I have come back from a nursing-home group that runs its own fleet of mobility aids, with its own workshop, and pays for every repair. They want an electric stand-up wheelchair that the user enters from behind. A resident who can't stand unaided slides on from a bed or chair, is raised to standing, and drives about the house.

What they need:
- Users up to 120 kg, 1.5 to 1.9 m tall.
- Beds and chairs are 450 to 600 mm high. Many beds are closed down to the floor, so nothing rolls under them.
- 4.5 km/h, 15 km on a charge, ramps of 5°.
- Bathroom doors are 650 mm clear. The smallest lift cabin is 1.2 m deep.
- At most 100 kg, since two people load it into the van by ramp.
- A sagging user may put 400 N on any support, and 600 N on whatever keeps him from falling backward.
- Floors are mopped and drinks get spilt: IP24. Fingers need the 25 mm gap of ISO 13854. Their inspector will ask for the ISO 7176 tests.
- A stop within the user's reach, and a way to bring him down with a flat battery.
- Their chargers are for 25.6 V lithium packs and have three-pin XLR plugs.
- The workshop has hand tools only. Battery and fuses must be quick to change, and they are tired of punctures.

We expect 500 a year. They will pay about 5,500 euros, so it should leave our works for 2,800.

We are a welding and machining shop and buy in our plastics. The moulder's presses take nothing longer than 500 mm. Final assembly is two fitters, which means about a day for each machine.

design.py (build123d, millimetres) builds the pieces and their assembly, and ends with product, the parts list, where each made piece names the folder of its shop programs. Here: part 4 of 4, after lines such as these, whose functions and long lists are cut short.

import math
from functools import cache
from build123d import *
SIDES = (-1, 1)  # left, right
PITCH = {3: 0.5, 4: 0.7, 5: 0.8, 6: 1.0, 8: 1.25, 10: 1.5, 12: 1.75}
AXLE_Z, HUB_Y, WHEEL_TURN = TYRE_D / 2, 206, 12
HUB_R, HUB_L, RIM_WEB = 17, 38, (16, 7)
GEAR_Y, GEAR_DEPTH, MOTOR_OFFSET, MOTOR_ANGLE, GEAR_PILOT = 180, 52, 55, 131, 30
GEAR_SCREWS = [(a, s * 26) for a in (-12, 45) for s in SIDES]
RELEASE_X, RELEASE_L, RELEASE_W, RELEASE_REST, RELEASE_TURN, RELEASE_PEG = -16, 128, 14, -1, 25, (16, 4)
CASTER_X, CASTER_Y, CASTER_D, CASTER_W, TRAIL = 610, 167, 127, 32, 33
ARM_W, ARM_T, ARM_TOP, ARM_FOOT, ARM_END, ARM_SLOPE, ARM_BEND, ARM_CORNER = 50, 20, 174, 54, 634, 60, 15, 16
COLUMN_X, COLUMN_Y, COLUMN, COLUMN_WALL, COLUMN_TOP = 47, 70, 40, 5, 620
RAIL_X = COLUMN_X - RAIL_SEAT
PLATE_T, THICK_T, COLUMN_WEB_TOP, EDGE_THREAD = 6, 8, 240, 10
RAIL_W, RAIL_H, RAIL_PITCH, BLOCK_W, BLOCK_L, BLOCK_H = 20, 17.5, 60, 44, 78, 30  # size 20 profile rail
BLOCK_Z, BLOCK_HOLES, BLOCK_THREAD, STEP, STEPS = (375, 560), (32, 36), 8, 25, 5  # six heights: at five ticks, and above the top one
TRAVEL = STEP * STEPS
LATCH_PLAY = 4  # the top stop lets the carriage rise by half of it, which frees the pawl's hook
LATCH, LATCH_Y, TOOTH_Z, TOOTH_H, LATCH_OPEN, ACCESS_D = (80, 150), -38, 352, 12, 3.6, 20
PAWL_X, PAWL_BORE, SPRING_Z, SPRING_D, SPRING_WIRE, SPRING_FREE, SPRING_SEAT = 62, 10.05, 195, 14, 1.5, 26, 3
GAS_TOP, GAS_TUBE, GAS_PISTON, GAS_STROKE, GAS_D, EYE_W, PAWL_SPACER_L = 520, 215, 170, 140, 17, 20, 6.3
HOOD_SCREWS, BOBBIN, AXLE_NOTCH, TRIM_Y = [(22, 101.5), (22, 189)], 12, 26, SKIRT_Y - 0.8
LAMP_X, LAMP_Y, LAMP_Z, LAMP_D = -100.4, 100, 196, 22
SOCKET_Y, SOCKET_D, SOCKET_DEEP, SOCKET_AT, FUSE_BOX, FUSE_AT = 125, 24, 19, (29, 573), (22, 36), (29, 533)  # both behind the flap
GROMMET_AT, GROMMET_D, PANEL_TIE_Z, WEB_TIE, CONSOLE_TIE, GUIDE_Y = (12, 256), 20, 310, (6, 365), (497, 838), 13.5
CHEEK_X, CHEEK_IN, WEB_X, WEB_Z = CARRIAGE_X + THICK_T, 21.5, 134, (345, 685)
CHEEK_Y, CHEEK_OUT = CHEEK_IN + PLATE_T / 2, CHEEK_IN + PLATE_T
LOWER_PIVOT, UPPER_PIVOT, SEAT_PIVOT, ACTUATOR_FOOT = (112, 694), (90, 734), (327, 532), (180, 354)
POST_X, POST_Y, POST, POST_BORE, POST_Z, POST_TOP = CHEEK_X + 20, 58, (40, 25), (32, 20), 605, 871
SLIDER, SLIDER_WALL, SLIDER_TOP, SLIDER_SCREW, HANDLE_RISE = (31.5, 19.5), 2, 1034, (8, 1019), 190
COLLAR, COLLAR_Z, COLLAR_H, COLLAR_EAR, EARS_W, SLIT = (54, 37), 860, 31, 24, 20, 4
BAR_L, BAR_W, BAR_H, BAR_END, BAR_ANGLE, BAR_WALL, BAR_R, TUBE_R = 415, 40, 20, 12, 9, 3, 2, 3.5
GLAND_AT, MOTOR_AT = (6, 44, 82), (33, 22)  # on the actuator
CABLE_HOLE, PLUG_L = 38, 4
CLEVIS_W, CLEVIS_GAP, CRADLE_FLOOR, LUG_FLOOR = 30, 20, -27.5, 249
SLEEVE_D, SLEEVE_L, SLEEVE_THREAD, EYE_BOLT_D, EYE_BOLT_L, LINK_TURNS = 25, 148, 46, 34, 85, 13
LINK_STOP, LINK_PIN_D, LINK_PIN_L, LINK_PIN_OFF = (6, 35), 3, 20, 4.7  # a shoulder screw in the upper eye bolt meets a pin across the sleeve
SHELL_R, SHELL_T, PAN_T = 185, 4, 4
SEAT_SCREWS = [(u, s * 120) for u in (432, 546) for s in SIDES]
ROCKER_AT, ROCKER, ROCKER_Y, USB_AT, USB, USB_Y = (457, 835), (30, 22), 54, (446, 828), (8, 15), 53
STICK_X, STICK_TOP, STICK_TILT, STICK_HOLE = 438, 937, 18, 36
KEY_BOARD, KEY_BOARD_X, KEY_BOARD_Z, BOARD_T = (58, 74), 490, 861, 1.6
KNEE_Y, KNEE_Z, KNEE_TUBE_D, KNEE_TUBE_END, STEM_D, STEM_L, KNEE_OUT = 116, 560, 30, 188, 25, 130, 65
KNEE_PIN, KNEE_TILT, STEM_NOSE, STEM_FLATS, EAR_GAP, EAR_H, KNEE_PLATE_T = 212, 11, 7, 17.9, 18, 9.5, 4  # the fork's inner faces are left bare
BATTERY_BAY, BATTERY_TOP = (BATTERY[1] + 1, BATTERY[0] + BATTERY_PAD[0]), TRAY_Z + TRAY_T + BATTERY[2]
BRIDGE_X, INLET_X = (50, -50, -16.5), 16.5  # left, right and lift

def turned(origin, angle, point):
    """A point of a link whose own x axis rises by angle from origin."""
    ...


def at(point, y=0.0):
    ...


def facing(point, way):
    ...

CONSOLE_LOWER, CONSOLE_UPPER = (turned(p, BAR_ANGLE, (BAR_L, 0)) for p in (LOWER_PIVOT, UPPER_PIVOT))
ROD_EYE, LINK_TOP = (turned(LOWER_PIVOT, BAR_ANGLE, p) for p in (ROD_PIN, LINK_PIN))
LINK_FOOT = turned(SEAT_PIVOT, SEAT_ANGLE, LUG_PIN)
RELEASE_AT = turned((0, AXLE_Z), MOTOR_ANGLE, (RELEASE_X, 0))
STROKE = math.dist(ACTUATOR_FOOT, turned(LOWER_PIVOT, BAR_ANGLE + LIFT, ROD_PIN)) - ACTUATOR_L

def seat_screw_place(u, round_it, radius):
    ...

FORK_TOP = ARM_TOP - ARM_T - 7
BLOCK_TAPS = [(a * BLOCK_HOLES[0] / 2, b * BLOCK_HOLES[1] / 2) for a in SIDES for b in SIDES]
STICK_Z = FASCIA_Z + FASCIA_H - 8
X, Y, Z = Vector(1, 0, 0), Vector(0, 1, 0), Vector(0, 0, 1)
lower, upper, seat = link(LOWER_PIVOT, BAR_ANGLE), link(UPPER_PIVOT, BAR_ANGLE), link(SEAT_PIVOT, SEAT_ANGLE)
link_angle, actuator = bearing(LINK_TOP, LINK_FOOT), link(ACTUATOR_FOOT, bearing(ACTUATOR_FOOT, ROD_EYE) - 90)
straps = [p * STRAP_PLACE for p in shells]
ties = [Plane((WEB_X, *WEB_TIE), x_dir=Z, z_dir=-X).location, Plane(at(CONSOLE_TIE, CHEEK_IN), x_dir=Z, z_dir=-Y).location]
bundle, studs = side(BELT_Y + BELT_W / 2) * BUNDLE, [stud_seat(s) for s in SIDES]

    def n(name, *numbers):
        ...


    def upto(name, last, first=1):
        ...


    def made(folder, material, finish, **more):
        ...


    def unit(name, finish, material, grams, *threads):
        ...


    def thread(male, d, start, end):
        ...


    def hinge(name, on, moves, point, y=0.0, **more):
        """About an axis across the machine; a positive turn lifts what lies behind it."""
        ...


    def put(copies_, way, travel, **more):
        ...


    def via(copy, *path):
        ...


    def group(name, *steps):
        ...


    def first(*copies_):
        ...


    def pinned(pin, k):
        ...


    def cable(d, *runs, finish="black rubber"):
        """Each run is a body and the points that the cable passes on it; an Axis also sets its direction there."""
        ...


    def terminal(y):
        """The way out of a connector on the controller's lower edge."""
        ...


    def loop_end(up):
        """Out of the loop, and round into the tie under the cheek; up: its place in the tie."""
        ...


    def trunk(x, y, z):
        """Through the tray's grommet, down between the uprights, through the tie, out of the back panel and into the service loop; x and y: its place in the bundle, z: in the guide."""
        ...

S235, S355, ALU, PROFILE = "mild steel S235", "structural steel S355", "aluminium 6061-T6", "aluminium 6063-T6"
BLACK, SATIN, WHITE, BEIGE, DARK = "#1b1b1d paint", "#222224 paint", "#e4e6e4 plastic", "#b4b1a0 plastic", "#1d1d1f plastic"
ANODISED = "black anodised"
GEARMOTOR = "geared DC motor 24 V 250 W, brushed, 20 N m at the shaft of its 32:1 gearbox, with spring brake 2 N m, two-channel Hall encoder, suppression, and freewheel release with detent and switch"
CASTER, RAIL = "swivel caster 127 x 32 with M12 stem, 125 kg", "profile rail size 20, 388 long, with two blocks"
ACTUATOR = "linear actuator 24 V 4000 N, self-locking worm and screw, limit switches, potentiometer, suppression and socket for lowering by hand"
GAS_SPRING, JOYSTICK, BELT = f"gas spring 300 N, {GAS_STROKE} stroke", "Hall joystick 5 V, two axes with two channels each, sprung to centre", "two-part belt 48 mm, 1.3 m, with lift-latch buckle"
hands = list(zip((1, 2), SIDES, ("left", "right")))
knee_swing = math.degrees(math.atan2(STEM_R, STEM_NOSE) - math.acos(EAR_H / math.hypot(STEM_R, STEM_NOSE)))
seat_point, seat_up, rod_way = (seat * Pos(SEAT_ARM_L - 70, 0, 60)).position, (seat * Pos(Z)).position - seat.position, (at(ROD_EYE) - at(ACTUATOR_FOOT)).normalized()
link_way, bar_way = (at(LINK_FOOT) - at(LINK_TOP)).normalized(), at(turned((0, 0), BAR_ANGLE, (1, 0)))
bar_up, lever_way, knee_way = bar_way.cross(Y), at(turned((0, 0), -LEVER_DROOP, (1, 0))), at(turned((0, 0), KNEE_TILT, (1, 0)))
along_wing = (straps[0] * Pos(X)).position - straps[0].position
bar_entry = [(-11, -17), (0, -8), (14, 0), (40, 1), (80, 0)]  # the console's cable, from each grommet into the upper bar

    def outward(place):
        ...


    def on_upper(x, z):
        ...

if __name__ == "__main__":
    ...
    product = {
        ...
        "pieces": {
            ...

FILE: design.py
            "Chest rib": made("chest_rib", S355, BLACK), "Stud block": made("stud_block", "ABS", WHITE),
            "Chest pad": made("chest_pad", "foam", BEIGE), "Belt guide": made("belt_guide", "ABS", DARK),
            "Left console shell": made("left_console", "ABS", WHITE), "Right console shell": made("right_console", "ABS", WHITE),
            "Console board": made("console_board", "FR4", "green plastic"), "Keypad": made("keypad", "TPE", "#55585c plastic"), "Fascia": made("fascia", "PC-ABS", "#111113 plastic"),
            "Post": made("post", PROFILE, SATIN), "Post yoke": made("post_yoke", S235, "zinc steel"), "Handle post": made("handle_post", PROFILE, ANODISED),
            "Post collar": made("post_collar", ALU, SATIN), "Right post collar": made("right_post_collar", ALU, SATIN),
            "Bar clamp": made("bar_clamp", ALU, SATIN), "Handlebar": made("handlebar", ALU, SATIN),
            "Knee stem": made("knee_stem", ALU, ANODISED), "Knee plate": made("knee_plate", S235, BLACK), "Knee ear": made("knee_ear", S235, BLACK),
            "Knee shell": made("knee_shell", "ABS", "#d6d6cc plastic"), "Knee pad": made("knee_pad", "foam", BEIGE), "Hook patch": made("hook_patch", "fabric", "#202226 fabric"),
            "Calf strap": made("calf_strap", "fabric", "#19191a fabric"), "Nut plate": made("nut_plate", S235, "zinc steel"), "Knee liner": made("knee_liner", S235, "zinc steel"),
            "Loop tape": made("loop_tape", "fabric", "#202226 fabric"),
            "Equipment tray": made("tray", "aluminium 5052-H32", "aluminium"), "Battery strap": made("battery_strap", "aluminium 5052-H32", "aluminium"),
            "Battery clip": made("battery_clip", "aluminium 5052-H32", "aluminium"), "Controller lid": made("controller_lid", "aluminium 5052-H32", "aluminium"), "Controller board": made("controller_board", "FR4", "green plastic"),
            "Front cover": made("front_cover", "ABS", "#e4e6e4 paint"), "Charging flap": made("charging_flap", "silicone", "#d9d6c6 plastic"),
            "Left skirt": made("left_skirt", "ABS", WHITE), "Right skirt": made("right_skirt", "ABS", WHITE),
            "Left carriage cover": made("left_cover", "ABS", WHITE), "Right carriage cover": made("right_cover", "ABS", WHITE), "Knee arm cap": made("knee_cap", "ABS", WHITE),

            "Gearmotor": unit(GEARMOTOR, "#2b2b2d paint", "aluminium", 3900, *(thread(False, 6, (*p, 0), (*p, -14)) for p in GEAR_SCREWS)),
            "Drive shaft": unit(GEARMOTOR, "steel", "steel", 350, thread(True, 12, (0, 0, HUB_L - 1), (0, 0, HUB_L + 18))),
            "Freewheel lever": unit(GEARMOTOR, "#b3121b plastic", "PA6", 15),  # raised, it frees the wheel from its gearbox and brake
            "Tyre": unit("airless tyre 254 x 52 with side holes, for a rim 192 x 44", "#232325 plastic", "rubber", 1000),
            "Caster stem": unit(CASTER, BLACK, "steel", 130, thread(True, 12, (0, 0, ARM_TOP - ARM_T), (0, 0, ARM_TOP - ARM_T + 16))),
            "Caster fork": unit(CASTER, BLACK, "steel", 340), "Caster wheel": unit(CASTER, "#9fb4b9 plastic", "PP", 190), "Caster tyre": unit(CASTER, "#858b8d plastic", "TPU", 120),
            "Rail": unit(RAIL, "steel", "steel", 860),
            "Rail block": unit(RAIL, "steel", "steel", 300, *(thread(False, 5, (BLOCK_H, *p), (BLOCK_H - BLOCK_THREAD, *p)) for p in BLOCK_TAPS)),
            "Gas spring tube": unit(GAS_SPRING, "chrome", "steel", 170),
            "Gas spring rod": unit(GAS_SPRING, "chrome", "steel", 120, thread(True, 6, (0, 0, GAS_TOP - LATCH[1]), (0, 0, GAS_TOP - LATCH[1] + 17))),
            "Actuator": unit(ACTUATOR, "#bdbaaa plastic", "PA6-GF30", 1500), "Actuator rod": unit(ACTUATOR, "stainless steel", "stainless steel", 300),
            **{name: unit(f"eye bolt M12 x {EYE_BOLT_L}, {kind}, 10 mm bore, with polyamide locking patch", "blackened steel", "steel", 145, thread(True, 12, (0, 0, -18), (0, 0, -EYE_BOLT_L)), *tip)
               for name, kind, *tip in (("Upper eye bolt", "right hand, M5 in its tip", thread(False, 5, (0, 0, -EYE_BOLT_L), (0, 0, 12 - EYE_BOLT_L))),
                                        ("Lower eye bolt", "left hand"))},
            "Link stop": unit(f"shoulder screw ISO 7379 6 x {LINK_STOP[1]}, M5", "blackened steel", "steel", 11, thread(True, 5, (0, 0, -LINK_STOP[1]), (0, 0, -LINK_STOP[1] - 9.5))),
            "Bush": unit("flanged plain bush 10 x 12 x 9, PTFE lined", "bronze", "bronze", 3),
            **{name: unit(f"shoulder screw ISO 7379 10 x {length:g}, M8", "zinc steel", "steel", round(15 + 0.6 * length), thread(True, 8, (0, 0, -length), (0, 0, -length - 13)))
               for name, length in (("Pivot pin", 2 * CHEEK_OUT), ("Clevis pin", CLEVIS_W), ("Latch pin", 70))},
            "Cam lever": unit("quick-release cam lever M5 x 20", SATIN, "aluminium", 18, thread(True, 5, (0, 0, 0), (0, 0, -EARS_W))),
            "Grip": unit("handlebar grip 22 x 104", "#262628 plastic", "rubber", 35), "Middle grip": unit("handlebar sleeve 22 x 96", "#262628 plastic", "rubber", 28),
            "Lever grip": unit("fluted push-on grip 16 x 44 for a 10 mm rod", "#3d4a52 plastic", "rubber", 7),
            "Joystick": unit(JOYSTICK, DARK, "PA6-GF30", 60), "Joystick knob": unit(JOYSTICK, DARK, "PA6", 15), "Joystick gaiter": unit(JOYSTICK, DARK, "rubber", 5),
            "Power and stop switch": unit("rocker switch 30 V 16 A, snap-in 30 x 22, main switch and emergency stop", DARK, "PA6", 14),
            "USB socket": unit("snap-in USB type A socket 5 V 2 A", DARK, "PA6", 5),
            "Charging socket": unit("XLR panel socket, three pins, 30 V 16 A, snap-in", DARK, "PA6", 14),
            "Belt": unit(BELT, "#19191a fabric", "fabric", 45), "Belt buckle": unit(BELT, "aluminium", "aluminium", 70), "Belt tongue": unit(BELT, "stainless steel", "stainless steel", 50),
            "Long belt": unit(BELT, "#19191a fabric", "fabric", 75), "Belt keeper": unit(BELT, "#dcd94f plastic", "rubber", 1),
            "Battery": unit("lithium battery 25.6 V 15 Ah with protection board and thermistor", "#27508f plastic", "PVC", 2700),
            "Fascia gasket": unit("self-adhesive closed-cell EPDM foam tape 5 x 5", DARK, "foam", 1),
            "Battery pad": unit("self-adhesive foam rubber pad 120 x 150 x 5", DARK, "foam", 10), "Light pipe": unit("light pipe 3 x 14 with head", "clear", "PC", 0.2),
            "Main relay": unit("relay 24 V 40 A with coil diode", DARK, "PA6", 35), "Fuse holder": unit("snap-in panel holder with blade fuses 40 A and 7.5 A", DARK, "PA6", 25),
            "Lamp": unit("snap-in LED lamp 24 V 1 W, 22 mm", "clear", "PC", 8),
            "Thermal pad": unit("self-adhesive thermal pad 130 x 24 x 5, 3 W/mK", "#8fa3b8 plastic", "silicone", 40),
            "Panel grommet": unit("grommet 20 x 16 x 1.5", DARK, "rubber", 2), "Tray grommet": unit("grommet 20 x 16 x 3", DARK, "rubber", 2),
            "Bar grommet": unit("grommet 20 x 16 x 3", DARK, "rubber", 2), "Tube plug": unit("plug for tube 40 x 20 x 3", DARK, "rubber", 2), "Stud grommet": unit("grommet 10 x 6 x 1.5", DARK, "rubber", 1),
            "Ball stud": unit("ball stud 7.6 with M4 x 8", "zinc steel", "steel", 4, thread(True, 4, (0, 0, 0), (0, 0, -8))),
            "Cable guide": unit("snap-on tube clip 17 with indexed swivel cable eye", DARK, "PA6", 3), "Actuator tie": unit("edge clip for 6 plate, with cable tie", DARK, "PA6", 1),
            "Panel tie": unit("push-mount cable tie for a 6.6 hole in 1.5 sheet", DARK, "PA6", 1), "Cable tie": unit("push-mount cable tie for a 6.6 hole in 6 plate", DARK, "PA6", 1),
            "Cover bobbin": unit("rubber bobbin 12 x 12 with M4 stud and M4 insert", DARK, "rubber", 4, thread(True, 4, (0, 0, 0), (0, 0, -PLATE_T)), thread(False, 4, (0, 0, BOBBIN), (0, 0, BOBBIN - 6.5))),
            "Knee washer": unit("heavy washer DIN 7349 M5", "zinc steel", "steel", 2), "Board spacer": unit("nylon spacer 6 x 3.2 x 8", "white plastic", "PA6", 1),
            # Screws without a locking nut, the bobbins and the caster stems go in with thread locker
            **{name: {"bought": size, "finish": "zinc steel"} for size, names in {
                "ISO10642 M8x30": ["Arm screw"], "ISO10642 M8x35": ["Cradle screw"], "ISO7380 M8x25": ["Tail screw"], "ISO7380 M5x30": ["Stop screw"],
                "ISO7380 M6x8": ["Belt screw"], "ISO7380 M6x16": ["Motor screw"], "ISO7380 M6x50": ["Post bolt"], "ISO4762 M6x35": ["Tilt bolt"],
                "ISO7380 M5x10": ["Tray screw"], "ISO7380 M5x16": ["Yoke screw"], "ISO7380 M5x20": ["Knee screw"], "ISO7380 M5x40": ["Cup screw"], "ISO4762 M5x14": ["Block screw"], "ISO4762 M5x16": ["Rail screw"],
                "ISO7380 M4x8": ["Disc screw", "Panel screw", "Console screw", "Equipment screw", "Carriage cover screw", "Front cover screw"], "ISO7380 M4x6": ["Wing screw"],
                "ISO7380 M4x10": ["Strap screw", "Skirt screw"], "ISO7380 M4x16": ["Collar screw"], "ISO7380 M4x25": ["Clamp bolt"], "ISO7380 M3x8": ["Board screw"], "ISO7380 M3x20": ["Fascia screw"],
                "TAPPING 2.9x45": ["Cap screw"], "STANDOFF M3x8": ["Standoff"], "CLINCH M4": ["Clinch nut"], "ISO7089 M4": ["Strap washer"], "ISO7089 M8": ["Pin washer"], "ISO7089 M12": ["Hub washer"],
                "ISO10511 M4": ["Clamp nut"], "ISO7040 M5": ["Cup nut"], "ISO7040 M6": ["Gas spring nut", "Tilt nut"],
                "ISO7040 M8": ["Pin nut"], "ISO7040 M12": ["Hub nut"], "ISO2338 3x20": ["Link pin"], "ISO2338 8x20": ["Lug dowel"]}.items() for name in names},
            **{name: {"bought": size, "finish": "blackened steel"} for name, size in (("Lug screw", "ISO7380 M6x35"), ("Seat screw", "ISO10642 M4x8"), ("Pinch screw", "ISO4762 M5x16"))},
        },
        "bodies": {
            "frame": ["Deck-1"],
            **{f"{hand} wheel": [*(f"{p}-{k}" for p in ("Drive shaft", "Rim", "Tyre", "Hub washer", "Hub nut", "Wheel disc", "Wheel insert")), *upto("Disc screw", 3 * k, 3 * k - 2)] for k, s, hand in hands},
            **{f"{hand} caster fork": n("Caster fork", k) for k, s, hand in hands},
            **{f"{hand} caster wheel": [f"Caster wheel-{k}", f"Caster tyre-{k}"] for k, s, hand in hands},
            **{f"{hand} freewheel lever": n("Freewheel lever", k) for k, s, hand in hands},
            "pawl": ["Pawl-1", "Latch lever-1", "Lever grip-1"],
            "carriage": ["Carriage plate-1", "Carriage web-1", "Spring lug-1", "Gas spring rod-1", "Gas spring nut-1", "Left carriage cover-1", "Right carriage cover-1", "Post collar-1", "Right post collar-1", "Actuator tie-1",
                         *(c for p in ("Cheek", "Tab", "Knee tube", "Knee collar", "Post", "Post bolt", "Post yoke", "Collar screw", "Carriage cover screw", "Knee arm cap") for c in upto(p, 2)),
                         *(c for p in ("Rail block", "Pivot pin", "Pin washer", "Pin nut", "Cam lever", "Cap screw", "Yoke screw") for c in upto(p, 4)), *upto("Block screw", 16), *n("Spacer", 2, 4), "Cable tie-1"],
            "lower bar": ["Lower bar-1", "Cradle-1", *upto("Cradle screw", 2), *upto("Bush", 4), *n("Clevis pin", 1, 2), *n("Pin washer", 7, 8), *n("Pin nut", 7, 8)],
            "upper bar": ["Upper bar-1", *upto("Bush", 8, 5), *upto("Bar grommet", 2), *n("Tube plug", 1, 2)],
            "console": ["Chest plate-1", "Chest pad-1", "Belt-1", "Belt buckle-1", "Long belt-1", "Belt keeper-1", "Belt tongue-1", "Left console shell-1", "Right console shell-1", "Power and stop switch-1", "USB socket-1",
                        "Console board-1", "Keypad-1", "Fascia-1", "Fascia gasket-1", *upto("Light pipe", 5), "Joystick-1", "Joystick gaiter-1", "Cable tie-2", *n("Tab", 3, 4), *upto("Board spacer", 4), *upto("Fascia screw", 4),
                        *(c for p in ("Console cheek", "Chest rib", "Belt tab", "Belt screw", "Belt guide", "Console screw") for c in upto(p, 2)), *(c for p in ("Pivot pin", "Pin washer", "Pin nut") for c in n(p, 5, 6))],
            "stick": ["Joystick knob-1"],
            "seat": ["Seat arm-1", "Seat pan-1", "Seat lug-1", "Seat cushion-1", "Seat shell-1", "Clevis pin-3", "Pin washer-9", "Pin nut-9", *upto("Lug screw", 2), *upto("Seat screw", 4), *n("Bush", 9, 10), "Lug dowel-1"],
            "upper eye": ["Upper eye bolt-1", "Link stop-1"], "sleeve": ["Link sleeve-1", "Link pin-1"], "lower eye": ["Lower eye bolt-1"],
            "actuator": ["Actuator-1"], "actuator rod": ["Actuator rod-1"],
            "handle": ["Handlebar-1", "Middle grip-1", *(c for p in ("Handle post", "Bar clamp", "Pinch screw", "Grip") for c in upto(p, 2)), *upto("Clamp bolt", 4), *upto("Clamp nut", 4)],
            **{f"{hand} knee stem": n("Knee stem", k) for k, s, hand in hands},
            **{f"{hand} knee pad": [*(f"{p}-{k}" for p in ("Knee plate", "Knee shell", "Knee pad", "Nut plate", "Knee liner", "Calf strap", "Hook patch", "Tilt bolt", "Tilt nut")),
                                    *(c for p in ("Knee ear", "Knee screw", "Knee washer", "Wing screw", "Strap screw", "Strap washer", "Loop tape") for c in n(p, 2 * k - 1, 2 * k))] for k, s, hand in hands},
        },
        "joins": [
            # MIG fillet welds
            *([c, "Deck-1", "weld"] for c in (*upto("Upright", 2), "Column web-1", *upto("Gusset", 2), *upto("Outer gusset", 2), *upto("Motor plate", 2))),
            *([c, u, "weld"] for c in ("Column head-1", "Column web-1") for u in upto("Upright", 2)),
            *([f"Outer gusset-{k}", f"Upright-{k}", "weld"] for k in (1, 2)), *([c, "Column web-1", "weld"] for c in upto("Gusset", 2)),
            *([c, "Carriage plate-1", "weld"] for c in (*upto("Cheek", 2), *upto("Tab", 2), *upto("Knee tube", 2), "Spring lug-1")),
            *([c, "Carriage web-1", "weld"] for c in upto("Cheek", 2)),
            *([c, "Chest plate-1", "weld"] for c in (*upto("Console cheek", 2), *n("Tab", 3, 4), *upto("Belt tab", 2), *upto("Chest rib", 2))),
            *([f"Chest rib-{k}", f"{p}-{k}", "weld"] for k in (1, 2) for p in ("Console cheek", "Belt tab")),
            ["Seat pan-1", "Seat arm-1", "weld"], ["Latch lever-1", "Pawl-1", "weld"],
            ["Mat-1", "Deck-1", "glue"], ["Tail tread-1", "Tail step-1", "glue"], ["Seat cushion-1", "Seat pan-1", "glue"], ["Chest pad-1", "Chest plate-1", "glue"],
            ["Keypad-1", "Fascia-1", "glue"],  # on a primer; it seals the keys against splashes
            ["Fascia gasket-1", "Fascia-1", "glue"], *([c, "Fascia-1", "glue"] for c in upto("Light pipe", 5)), ["Battery pad-1", "Equipment tray-1", "glue"],
            ["Thermal pad-1", "Equipment tray-1", "glue"], ["Belt guide-1", "Left console shell-1", "glue"], ["Belt guide-2", "Right console shell-1", "glue"],
            *(join for k in (1, 2) for join in (
                [f"Knee collar-{k}", f"Knee tube-{k}", "weld"],  # on its upper half, so that the slit can close
                *([c, f"Knee plate-{k}", "weld"] for c in n("Knee ear", 2 * k - 1, 2 * k)),
                [f"Arm trim-{k}", f"Caster arm-{k}", "glue"], [f"Knee pad-{k}", f"Knee shell-{k}", "glue"], [f"Hook patch-{k}", f"Knee shell-{k}", "glue"],
                [f"Tyre-{k}", f"Rim-{k}", "press"], [f"Wheel insert-{k}", f"Wheel disc-{k}", "snap"], [f"Grip-{k}", "Handlebar-1", "press"],
                [f"Bar clamp-{k}", "Handlebar-1", "clamp"], [f"Lamp-{k}", "Front cover-1", "snap"],
                [f"Tube plug-{k}", "Upper bar-1", "press"], [f"Stud block-{k}", "Front cover-1", "glue"], *([c, f"Calf strap-{k}", "sew"] for c in n("Loop tape", 2 * k - 1, 2 * k)))),
            ["Lug dowel-1", "Seat arm-1", "press"], ["Link pin-1", "Link sleeve-1", "press"], ["Middle grip-1", "Handlebar-1", "press"], ["Cable guide-1", "Gas spring tube-1", "snap"],
            *([c, bar, "press"] for bar, a, b in (("Lower bar-1", 1, 4), ("Upper bar-1", 5, 8), ("Seat arm-1", 9, 10)) for c in upto("Bush", b, a)),
            *([c, "Equipment tray-1", "press"] for c in (*upto("Standoff", 4), *upto("Clinch nut", 6))), ["Lever grip-1", "Latch lever-1", "press"],
            ["Panel tie-1", "Back panel-1", "snap"], ["Cable tie-1", "Carriage web-1", "snap"], ["Cable tie-2", "Console cheek-2", "snap"], ["Actuator tie-1", "Cheek-2", "clamp"],
            ["Charging flap-1", "Front cover-1", "snap"], ["Charging socket-1", "Back panel-1", "snap"], ["Fuse holder-1", "Back panel-1", "snap"], ["Joystick-1", "Fascia-1", "snap"],
            ["Power and stop switch-1", "Left console shell-1", "snap"], ["USB socket-1", "Right console shell-1", "snap"],
        ],
        "joints": [
            *(hinge(f"{hand} wheel", "frame", f"{hand} wheel", (0, AXLE_Z), s * (GEAR_Y - 10)) for k, s, hand in hands),
            *({"name": f"{hand} caster swivel", "type": "hinge", "on": "frame", "moves": f"{hand} caster fork", "at": [CASTER_X, s * CASTER_Y, FORK_TOP - 5], "axis": Z} for k, s, hand in hands),

            *(hinge(f"{hand} caster wheel", f"{hand} caster fork", f"{hand} caster wheel", (CASTER_X - TRAIL, CASTER_D / 2), s * CASTER_Y) for k, s, hand in hands),
            *(hinge(f"{hand} freewheel", "frame", f"{hand} freewheel lever", RELEASE_AT, s * (GEAR_Y - GEAR_DEPTH), range=[0, RELEASE_TURN], holds_by=[f"Freewheel lever-{k}", f"Gearmotor-{k}"]) for k, s, hand in hands),
            hinge("height latch", "frame", "pawl", LATCH, LATCH_Y, range=[0, LATCH_OPEN], after={"carriage height": LATCH_PLAY / 2}),
            {"name": "carriage height", "type": "slide", "on": "frame", "moves": "carriage", "at": [RAIL_X + RAIL_H, 0, sum(BLOCK_Z) / 2], "axis": Z, "range": [-TRAVEL, LATCH_PLAY / 2],
             "after": {"height latch": LATCH_OPEN}, "holds_by": ["Pawl-1", "Carriage plate-1"]},
            hinge("actuator foot", "carriage", "actuator", ACTUATOR_FOOT),
            {"name": "lift", "type": "slide", "on": "actuator", "moves": "actuator rod", "at": at(ACTUATOR_FOOT) + rod_way * 270, "axis": rod_way, "range": [0, STROKE]},
            hinge("lower bar", "carriage", "lower bar", LOWER_PIVOT), hinge("upper bar", "carriage", "upper bar", UPPER_PIVOT),
            hinge("console", "lower bar", "console", CONSOLE_LOWER), hinge("link", "lower bar", "upper eye", LINK_TOP), hinge("seat arm", "carriage", "seat", SEAT_PIVOT),
            {"name": "seat setting", "type": "screw", "on": "upper eye", "moves": "sleeve", "at": at(LINK_TOP) + link_way * (EYE_BOLT_L - 10), "axis": link_way, "pitch": PITCH[12],
             "range": [-360, 360 * LINK_TURNS], "after": {"lift": 0}},  # its stop leaves 19 mm of thread in each end
            {"name": "left-hand thread", "type": "screw", "on": "sleeve", "moves": "lower eye", "at": at(LINK_FOOT) - link_way * (EYE_BOLT_L - 10), "axis": link_way, "pitch": -PITCH[12]},
            {"name": "joystick", "type": "ball", "on": "console", "moves": "stick", "at": [STICK_X, 0, STICK_Z], "axis": Z, "range": [-STICK_TILT, STICK_TILT], "holds_by": "hand"},
            {"name": "handle height", "type": "slide", "on": "carriage", "moves": "handle", "at": [POST_X, 0, COLLAR_Z], "axis": Z, "range": [0, HANDLE_RISE], "holds_by": ["Post collar-1", "Handle post-1"]},
            *({"name": f"{hand} knee depth", "type": "slide", "on": "carriage", "moves": f"{hand} knee stem", "at": [KNEE_TUBE_END, s * KNEE_Y, KNEE_Z], "axis": X, "range": [0, KNEE_OUT],
               "comes_out": True, "holds_by": [f"Knee collar-{k}", f"Knee stem-{k}"]} for k, s, hand in hands),  # the range in use: beyond it they pull out
            *(hinge(f"{hand} knee tilt", f"{hand} knee stem", f"{hand} knee pad", (KNEE_PIN, KNEE_Z), s * KNEE_Y, range=[-knee_swing - KNEE_TILT, knee_swing - KNEE_TILT],
                    holds_by=[f"Knee ear-{2 * k}", f"Knee stem-{k}"]) for k, s, hand in hands),
        ],
        "loops": [*({"between": [a, b], "at": at(p), "axis": Y} for a, b, p in (("actuator rod", "lower bar", ROD_EYE), ("upper bar", "console", CONSOLE_UPPER))),
                  *({"between": ["lower eye", "seat"], "at": at(LINK_FOOT, s * 7), "axis": Y} for s in SIDES)],  # one pin, at both ends of the eye: it keeps the bolt from turning
        "stops": [{"joint": "carriage height", "at": LATCH_PLAY / 2, "between": ["Rail block-2", "Top stop-1"]}, {"joint": "carriage height", "at": -TRAVEL, "between": ["Rail block-1", "Outer gusset-1"]},
                  {"joint": "height latch", "at": 0, "between": ["Pawl-1", "Carriage plate-1"]}, {"joint": "height latch", "at": LATCH_OPEN, "between": ["Pawl-1", "Back panel-1"]},
                  {"joint": "handle height", "at": 0, "between": ["Handle post-1", "Post bolt-1"]}, {"joint": "handle height", "at": HANDLE_RISE, "between": ["Handle post-1", "Collar screw-1"]},
                  {"joint": "seat setting", "at": 360 * LINK_TURNS, "between": ["Link stop-1", "Link pin-1"]},
                  *({"joint": f"{hand} freewheel", "at": end, "between": [f"Freewheel lever-{k}", f"Gearmotor-{k}"]} for k, s, hand in hands for end in (0, RELEASE_TURN))],
        "springs": [{"copy": "Latch spring-1", "from": ["frame", [COLUMN_X - SPRING_SEAT, LATCH_Y, SPRING_Z]], "to": ["pawl", [PAWL_X, LATCH_Y, SPRING_Z]]}],
        "bends": [["Joystick gaiter-1", "Joystick knob-1"]],
        "drives": [*({"joint": f"{hand} wheel", "by": [f"Gearmotor-{k}", f"Drive shaft-{k}"], "rated": 20, "peak": 55, "speed": 564, "brake": True} for k, s, hand in hands),
                   {"joint": "lift", "by": ["Actuator-1", "Actuator rod-1"], "rated": 4000, "peak": 4500, "speed": 7, "brake": True}],
        "tools": [{"on": "Seat cushion-1", "at": seat_point, "payload_kg": 120}],
        "rolls": {"along": -X, "wheels": [*([f"{hand} wheel", f"Tyre-{k}"] for k, s, hand in hands), *([f"{hand} caster wheel", f"Caster tyre-{k}"] for k, s, hand in hands)]},
        "carries": [{"on": ["Seat cushion-1"], "newtons": 900}, {"on": [*upto("Toe cup", 2), *upto("Heel cup", 2)], "newtons": 300}],
        "spec": {"grams": 86000, "size": [None, 550, None], "volts": 25.6, "watts": 115, "ip": 24, "run_hours": 3.3,  # watts: the mean draw over 15 km
                 "loads": [{"on": "Chest pad-1", "newtons": 400, "way": -X}, {"on": "Knee pad-1", "newtons": 400, "way": -X}, {"on": "Handlebar-1", "newtons": 400, "way": X},
                           {"on": "Belt tab-1", "newtons": 600, "way": X}]},
        # Power rail: battery 25.6 V, 40 A fuse behind the flap (pulled, it isolates the battery), main relay, J1 of the controller, which limits the battery's current to 28 A.
        # Key rail: 7.5 A fuse, J10, self-resetting 3 A fuse, J9, the cable in the upper bar, the rocker switch, and back. It feeds the relay's coil, both brakes, the 47 ohm precharge of the power rail,
        # the controller's 12 V 0.1 A for the gates, 5 V 1 A and 3.3 V 0.1 A, and in the console 5 V 0.5 A and 3.3 V, and apart from these, behind a self-resetting 0.75 A fuse, 5 V 2 A for USB.
        # Stop: the open rocker switch drops the relay and the brakes, and leaves the bridges without gate supply, even if the relay sticks. A 6 mm key then lowers the lift.
        # Relay: a MOSFET closes it when the power rail has come up to the key rail; the processor reads both, and so finds a welded contact at the next start.
        # Trip of the 3 A fuse: as its supply runs down, the processor notes whether J9 was still fed, so that only the rocker switch had opened.
        # Without that note it bars driving after a start, until the switch has been turned off and on.
        # Each drive motor: a bridge of four 60 V 100 A MOSFETs with two IR2104 and a shunt, 10.4 A rated and 28 A peak, on J2 and J3; its brake (MOSFET, 0.5 A), encoder and freewheel switch
        # on J5 and J6, by a second cable. Actuator: a like bridge, 5 A, on J4; its potentiometer on J7, by a second cable; its limit switches open its own motor leads.
        # Charging: through the 7.5 A fuse; the charger's plug earths J11, which bars driving.
        "cables": [
            cable(5, ("frame", (-56, -30, BATTERY_TOP), (-56, -38, 410), (-48, -66, 450), (-30, -96, 470), (-4, -110, 480), (13, -106, 493), (22, -98, 508), (24, -104.5, 520)), finish="red rubber"),  # battery to fuse
            cable(5, ("frame", (33, -104.5, 520), (33, -97, 506), (22, -100, 478), (-4, -108, 456), (-30, -84, 436), (-42, -54, 422), (-22, -46, 418)), finish="red rubber"),  # fuse to relay
            cable(5, ("frame", (-12, -42, 435), (-12, -31, 442), *terminal(-INLET_X - 3.6)[::-1]), finish="red rubber"),  # relay to controller
            cable(5, ("frame", (-56, -10, BATTERY_TOP), (-55, -10, 408), (-42, -12, 428), (-20, -13, 436), *terminal(3.6 - INLET_X)[::-1])),  # battery to controller
            cable(3, ("frame", (-18, -52, 435), (-24, -60, 450), (-27, -66, 490), (-21, -66, 510), (-10, -66, 515))),  # relay coil
            cable(3, ("frame", (24, -104.5, 540), (20, -100, 548), (11, -105, 556), (-2, -108, 568), (-10, -106, 584), (-20, -78, 586), (-26, -68, 560), (-22, -68, 524), (-10, -66, 519))),  # feed of the key rail
            cable(5, ("frame", (SOCKET_AT[0] + 4, -102, SOCKET_AT[1]), (35, -96, 560), (34, -97, 550), (33, -104.5, 541))),  # charging socket to fuse
            cable(5, ("frame", (SOCKET_AT[0] - 2, -102, SOCKET_AT[1] - 3.5), (22, -103, 565), (7, -112, 549), (-16, -102, 529), (-40, -92, 500), (-60, -44, 450), (-62, -16, 410), (-62, -10, BATTERY_TOP))),  # its return
            cable(3, ("frame", (SOCKET_AT[0] - 2, -102, SOCKET_AT[1] + 3.5), (20, -98, 588), (2, -110, 596), (-20, -92, 596), (-25, -62, 582), (-20, -62, 544), (-10, -66, 532))),  # its drive inhibit
            *(cable(7, ("frame", *terminal(s * BRIDGE_X[0]), (-12, s * 84, 415), (-14, s * 111, 365), (-18, s * 112, 250), (-25, s * 112, 206))) for s in SIDES),  # motors
            *(cable(4, ("frame", (-10, s * BRIDGE_X[0], 566), (-20, s * 58, 583), (-28, s * 86, 580), (-32, s * 100, 535), (-34, s * 106, 370), (-33, s * 108, 250), (-36, s * 106, 207)))
              for s in SIDES),  # brakes, encoders and freewheel switches
            *(cable(3, ("frame", (-10, s * 1.5, 566), (-16, s * 20, 588), (-18, s * 84, 586), (-22, s * 104, 540), (-26, s * 110, 370), (-48, s * 112, 262), (-66, s * 110, 220),
                        (-76, s * 103, 201), (LAMP_X + 13, s * LAMP_Y, LAMP_Z))) for s in SIDES),  # lamps
            *(cable(d, ("frame", *start, *trunk(*place)), ("carriage", *loop_end(up)),
                    ("actuator", (200, 40, 340 + up), (214, 60, 384 + up), (213, 62, 414 + up), (actuator * Pos(GLAND_AT) * Pos(0, 8, up / 2)).position), finish="#bdbaaa rubber")
              for d, start, place, up in ((6, [*terminal(-BRIDGE_X[2]), (-14, 20, 434)], (-1.5, -3, -5), -2),  # actuator's motor
                                          (4, [(-10, -26, 566), (-21, -23, 562), (-25, -15, 544), (-25, 10, 490), (-22, 26, 440)], (3.8, 0, 0.2), 3))),  # its potentiometer
            cable(5, ("frame", (-10, 28, 566), (-21, 29, 562), (-25, 30, 544), (-25, 32, 480), (-20, 32, 436), *trunk(-1.5, 3, 5)),
                  ("carriage", (ties[0] * Pos(0, 0, 4.5)).position, (112, -13, 430), (126, 14, 490), (112, -13, 560), (120, 14, 618), (94, -10, 658), (91, 4, 696), (101, 0, 713)),
                  ("upper bar", *(on_upper(CABLE_HOLE + x, z) for x, z in bar_entry), *(on_upper(BAR_L - CABLE_HOLE - x, -z) for x, z in bar_entry[::-1])),
                  ("console", (490, -8, 821), (515, -15, 822), (536, -8, 822), (536, 11, 821), (516, 17, 820), (502, 17, 825), at(CONSOLE_TIE, CHEEK_IN - 4.5), (497, 8, KEY_BOARD_Z - 5))),  # console, with slack for the lift
            cable(3, ("console", (STICK_X, 0, STICK_Z - 32), (444, 0, 828), (460, 0, 830), (469, 0, 844), (470, 0, KEY_BOARD_Z - 5))),  # joystick
            cable(3, ("console", (ROCKER_AT[0], 19 - ROCKER_Y, ROCKER_AT[1]), (461, -22, 836), (474, -13, 842), (483, -11, KEY_BOARD_Z - 5))),  # stop switch
            cable(3, ("console", (USB_AT[0], USB_Y - 14, USB_AT[1]), (450, 25, 828), (470, 13, 836), (483, 11, KEY_BOARD_Z - 5))),  # USB
        ],
        "order": [
            first("Deck-1"), put(upto("Upright", 2), Z, 600), put("Column web-1", X, 60), put("Column head-1", Z, 30),
            put(upto("Gusset", 2), Z, 600), put(upto("Outer gusset", 2), Z, 600), put(upto("Motor plate", 2), Z, 200),
            put(upto("Caster arm", 2), -Z, 130), put(upto("Arm screw", 6), -Z, 40), put(upto("Arm trim", 2), Z, 100),
            *(put([f"{p}-{k}" for p in ("Caster stem", "Caster fork", "Caster wheel", "Caster tyre")], -Z, 40) for k in (1, 2)),
            put("Mat-1", Z, 100), put("Tail step-1", Z, 30), put(upto("Tail screw", 2), -Z, 40), put("Tail tread-1", Z, 20),
            put([*upto("Toe cup", 2), *upto("Heel cup", 2)], Z, 100), put(upto("Cup screw", 8), Z, 100), put(upto("Cup nut", 8), -Z, 30),
            *(via([f"{p}-{k}" for p in ("Gearmotor", "Drive shaft", "Freewheel lever")], at(turned((0, 0), MOTOR_ANGLE, (260, 0)))) for k in (1, 2)),
            put(upto("Motor screw", 4), -Y, 30), put(upto("Motor screw", 8, 5), Y, 30),
            put("Back panel-1", X, 150), put(upto("Panel screw", 2), X, 30), put("Panel grommet-1", X, 20), put("Panel tie-1", -X, 20), put(["Charging socket-1", "Fuse holder-1"], -Y, 50),
            put(upto("Stud grommet", 2), X, 20),
            *(put([f"Rail-{k}", *n("Rail block", 2 * k - 1, 2 * k)], X, 60) for k in (1, 2)), put(n("Rail screw", 1, 2, 5, 8, 9, 12), X, 40),
            *(put(n("Rail screw", k, k + 1, k + 7, k + 8), X, 40, aside={c: -Z * 90 for c in n("Rail block", b, b + 2)}) for k, b in ((3, 1), (6, 2))),
            put(upto("Top stop", 2), X, 30), put(upto("Stop screw", 2), X, 40),
            group("pawl", first("Pawl-1"), put("Latch lever-1", lever_way, 30), put("Lever grip-1", lever_way, 50)), put("Latch spring-1", X, 40), put("@pawl", X, 120),
            put(["Gas spring tube-1", "Gas spring rod-1"], X, 120), put("Cable guide-1", Y, 30), put(n("Spacer", 1, 3), X, 100), put("Pawl spacer-1", X, 100), *pinned("Latch pin-1", 10),
            group("carriage", first("Carriage plate-1"), put("Spring lug-1", X, 50), put(upto("Cheek", 2), X, 50), put("Carriage web-1", X, 260), put(upto("Tab", 2), X, 30),
                  put(upto("Knee tube", 2), X, 30), put(upto("Knee collar", 2), X, 30), put("Cable tie-1", -X, 20), put("Actuator tie-1", -Z, 15)),
            via("@carriage", Z * LATCH_PLAY / 2, X * 120), put(upto("Block screw", 16), X, 150), via("Gas spring nut-1", Z * 14, X * 120),
            group("lower bar", first("Lower bar-1"), put(n("Bush", 1, 3), -Y, 20), put(n("Bush", 2, 4), Y, 20), put("Cradle-1", -bar_up, 30), put(upto("Cradle screw", 2), bar_up, 50)),
            put("@lower bar", Z, 120), *pinned("Pivot pin-1", 1),
            group("upper bar", first("Upper bar-1"), put(n("Bush", 5, 7), -Y, 20), put(n("Bush", 6, 8), Y, 20), put("Bar grommet-1", -bar_up, 20), put("Bar grommet-2", bar_up, 20),
                  put("Tube plug-1", -bar_way, 20), put("Tube plug-2", bar_way, 20)),
            put("@upper bar", Z, 80), *pinned("Pivot pin-2", 2),
            via(["Actuator-1", "Actuator rod-1"], X * 10, -Z * 200, X * 300), put(n("Spacer", 2, 4), -Z, 50), *pinned("Pivot pin-4", 4), *pinned("Clevis pin-1", 7),
            group("link", first("Link sleeve-1"), put("Upper eye bolt-1", -link_way, 60), put("Link stop-1", link_way, 130), put("Link pin-1", link_way.cross(Y), 30), put("Lower eye bolt-1", link_way, 60)),
            group("seat", first("Seat arm-1"), put("Seat pan-1", -seat_up, 70), put("Bush-9", -Y, 20), put("Bush-10", Y, 20), put("Lug dowel-1", seat_up, 30),
                  put("Seat lug-1", seat_up, 30), put(upto("Lug screw", 2), -seat_up, 40), put("Seat cushion-1", seat_up, 100), put("Seat shell-1", -seat_up, 70),
                  *(put(f"Seat screw-{k + 1}", outward(seat * facing(*seat_screw_place(*p, SHELL_R))), 20) for k, p in enumerate(SEAT_SCREWS)),
                  put("@link", -link_way, 60), *pinned("Clevis pin-3", 9)),
            put("@seat", X, 200), *pinned("Pivot pin-3", 3), *pinned("Clevis pin-2", 8),
            group("console", first("Chest plate-1"), put(upto("Console cheek", 2), -X, 40), put(n("Tab", 3, 4), -X, 40), put("Belt tab-1", -Y, 30), put("Belt tab-2", Y, 30), put(upto("Chest rib", 2), Z, 40),
                  put("Chest pad-1", X, 130), put("Cable tie-2", -Y, 20)),
            put("@console", X, 100), *pinned("Pivot pin-5", 5), *pinned("Pivot pin-6", 6),
            put(["Belt-1", "Belt buckle-1"], -Y, 40), put(["Long belt-1", "Belt keeper-1", "Belt tongue-1"], Y, 30), put("Belt screw-1", -Y, 20), put("Belt screw-2", Y, 20),
            put("Left console shell-1", -Y, 160), put("Right console shell-1", Y, 160), put("Console screw-1", -Y, 50), put("Console screw-2", Y, 50),
            put("Power and stop switch-1", -Y, 50), put("USB socket-1", Y, 50), put("Belt guide-1", -Y, 30), put("Belt guide-2", Y, 30),
            put(upto("Board spacer", 4), Z, 40), put("Console board-1", Z, 40),
            group("fascia", first("Fascia-1"), put("Keypad-1", -Z, 30), put("Fascia gasket-1", -Z, 20), put(upto("Light pipe", 5), Z, 20)), put("@fascia", Z, 50), put(upto("Fascia screw", 4), Z, 50),
            put(["Joystick-1", "Joystick knob-1", "Joystick gaiter-1"], Z, 60),
            put(upto("Post", 2), Z, 200), put(upto("Post bolt", 2), X, 70), put(upto("Post yoke", 2), X, 60), put(upto("Yoke screw", 4), -X, 30),
            put(["Post collar-1", "Right post collar-1"], Z, 40), put("Cam lever-1", Y, 30), put("Cam lever-2", -Y, 30),
            put(upto("Handle post", 2), Z, 280), put(upto("Collar screw", 2), X, 25), put(upto("Bar clamp", 2), Z, 50), put(n("Clamp bolt", 1, 2), -Y, 40), put(n("Clamp bolt", 3, 4), Y, 40),
            put(n("Clamp nut", 1, 2), Y, 15), put(n("Clamp nut", 3, 4), -Y, 15), put("Middle grip-1", Z, 50), put("Handlebar-1", Y, 300),
            put(upto("Pinch screw", 2), Z, 30), put("Grip-1", -Y, 110), put("Grip-2", Y, 110),
            put("Left carriage cover-1", -Y, 140), put("Right carriage cover-1", Y, 140), put("Carriage cover screw-1", -Y, 50), put("Carriage cover screw-2", Y, 50),
            *(step for k, s, hand in hands for step in (
                via(f"Knee arm cap-{k}", Y * (-36 * s), -Z * 120, Y * (150 * s)), via(n("Cap screw", 2 * k - 1, 2 * k), Y * (-76 * s), -Z * 110, Y * (200 * s)), put(f"Cam lever-{k + 2}", Y * s, 40),
                group(f"{hand} knee", first(f"Knee plate-{k}"), put(n("Knee ear", 2 * k - 1, 2 * k), -knee_way, 30), put(f"Knee shell-{k}", knee_way, 30),
                      put(f"Knee liner-{k}", knee_way, 100), put(f"Nut plate-{k}", knee_way, 100), *(put(n(p, 2 * k - 1, 2 * k), -knee_way, 25) for p in ("Knee washer", "Knee screw")),
                      put(f"Knee pad-{k}", knee_way, 140), put(f"Hook patch-{k}", -Y, 20),
                      group(f"{hand} strap", first(f"Calf strap-{k}"), put(n("Loop tape", 2 * k - 1, 2 * k), along_wing, 60)), put(f"@{hand} strap", along_wing, 70),
                      *(put(n(p, 2 * k - 1, 2 * k), outward(straps[0]), 20) for p in ("Wing screw", "Strap washer", "Strap screw")),
                      put(f"Knee stem-{k}", -X, 30), put(f"Tilt bolt-{k}", Y * s, 45), put(f"Tilt nut-{k}", -Y * s, 20)),
                via(f"@{hand} knee", X * 115, Y * (200 * s)))),
            group("tray", first("Equipment tray-1"), put([*upto("Standoff", 4), *upto("Clinch nut", 6)], X, 20), put("Tray grommet-1", -X, 20), put(["Thermal pad-1", "Battery pad-1"], -X, 20), put("Controller board-1", -X, 20),
                  put(upto("Board screw", 4), -X, 20), put(["Controller lid-1", "Main relay-1"], -X, 90), put(upto("Equipment screw", 5, 3), -X, 90)),
            put("@tray", -X, 120), put(upto("Tray screw", 6), -X, 100), put("Battery-1", -X, 100), put(["Battery strap-1", "Battery clip-1"], -X, 90), put(n("Equipment screw", 1, 2, 6), -X, 90),
            group("front cover", first("Front cover-1"), put(upto("Stud block", 2), X, 30), *(put(f"Ball stud-{k}", outward(studs[k - 1]), 30) for k in (1, 2))),
            put(n("Cover bobbin", 1, 2), -Y, 20), put(n("Cover bobbin", 3, 4), Y, 20), put("@front cover", -X, 200), put(upto("Lamp", 2), -X, 30), put("Charging flap-1", -Y, 20),
            put(n("Front cover screw", 1, 2), -Y, 30), put(n("Front cover screw", 3, 4), Y, 30), via("Left skirt-1", X * 2, -Y * 120), via("Right skirt-1", X * 2, Y * 120), put(upto("Skirt screw", 4), X, 70),
            *(step for k, s, hand in hands for step in (
                group(f"{hand} wheel", first(f"Rim-{k}"), put(f"Tyre-{k}", Y * s, 70)), put(f"@{hand} wheel", Y * s, 80), put(f"Hub washer-{k}", Y * s, 40), put(f"Hub nut-{k}", Y * s, 40),
                put(f"Wheel disc-{k}", Y * s, 40), put(upto("Disc screw", 3 * k, 3 * k - 2), Y * s, 40), put(f"Wheel insert-{k}", Y * s, 20))),
        ],
        "show": [{"move": {"lift": STROKE, "seat setting": 0}, "seconds": 2.5}, {"move": {"roll": 500}, "seconds": 2}, {"move": {"roll": 0}, "seconds": 1.5}, {"move": {"lift": 0}, "seconds": 2}],
    }
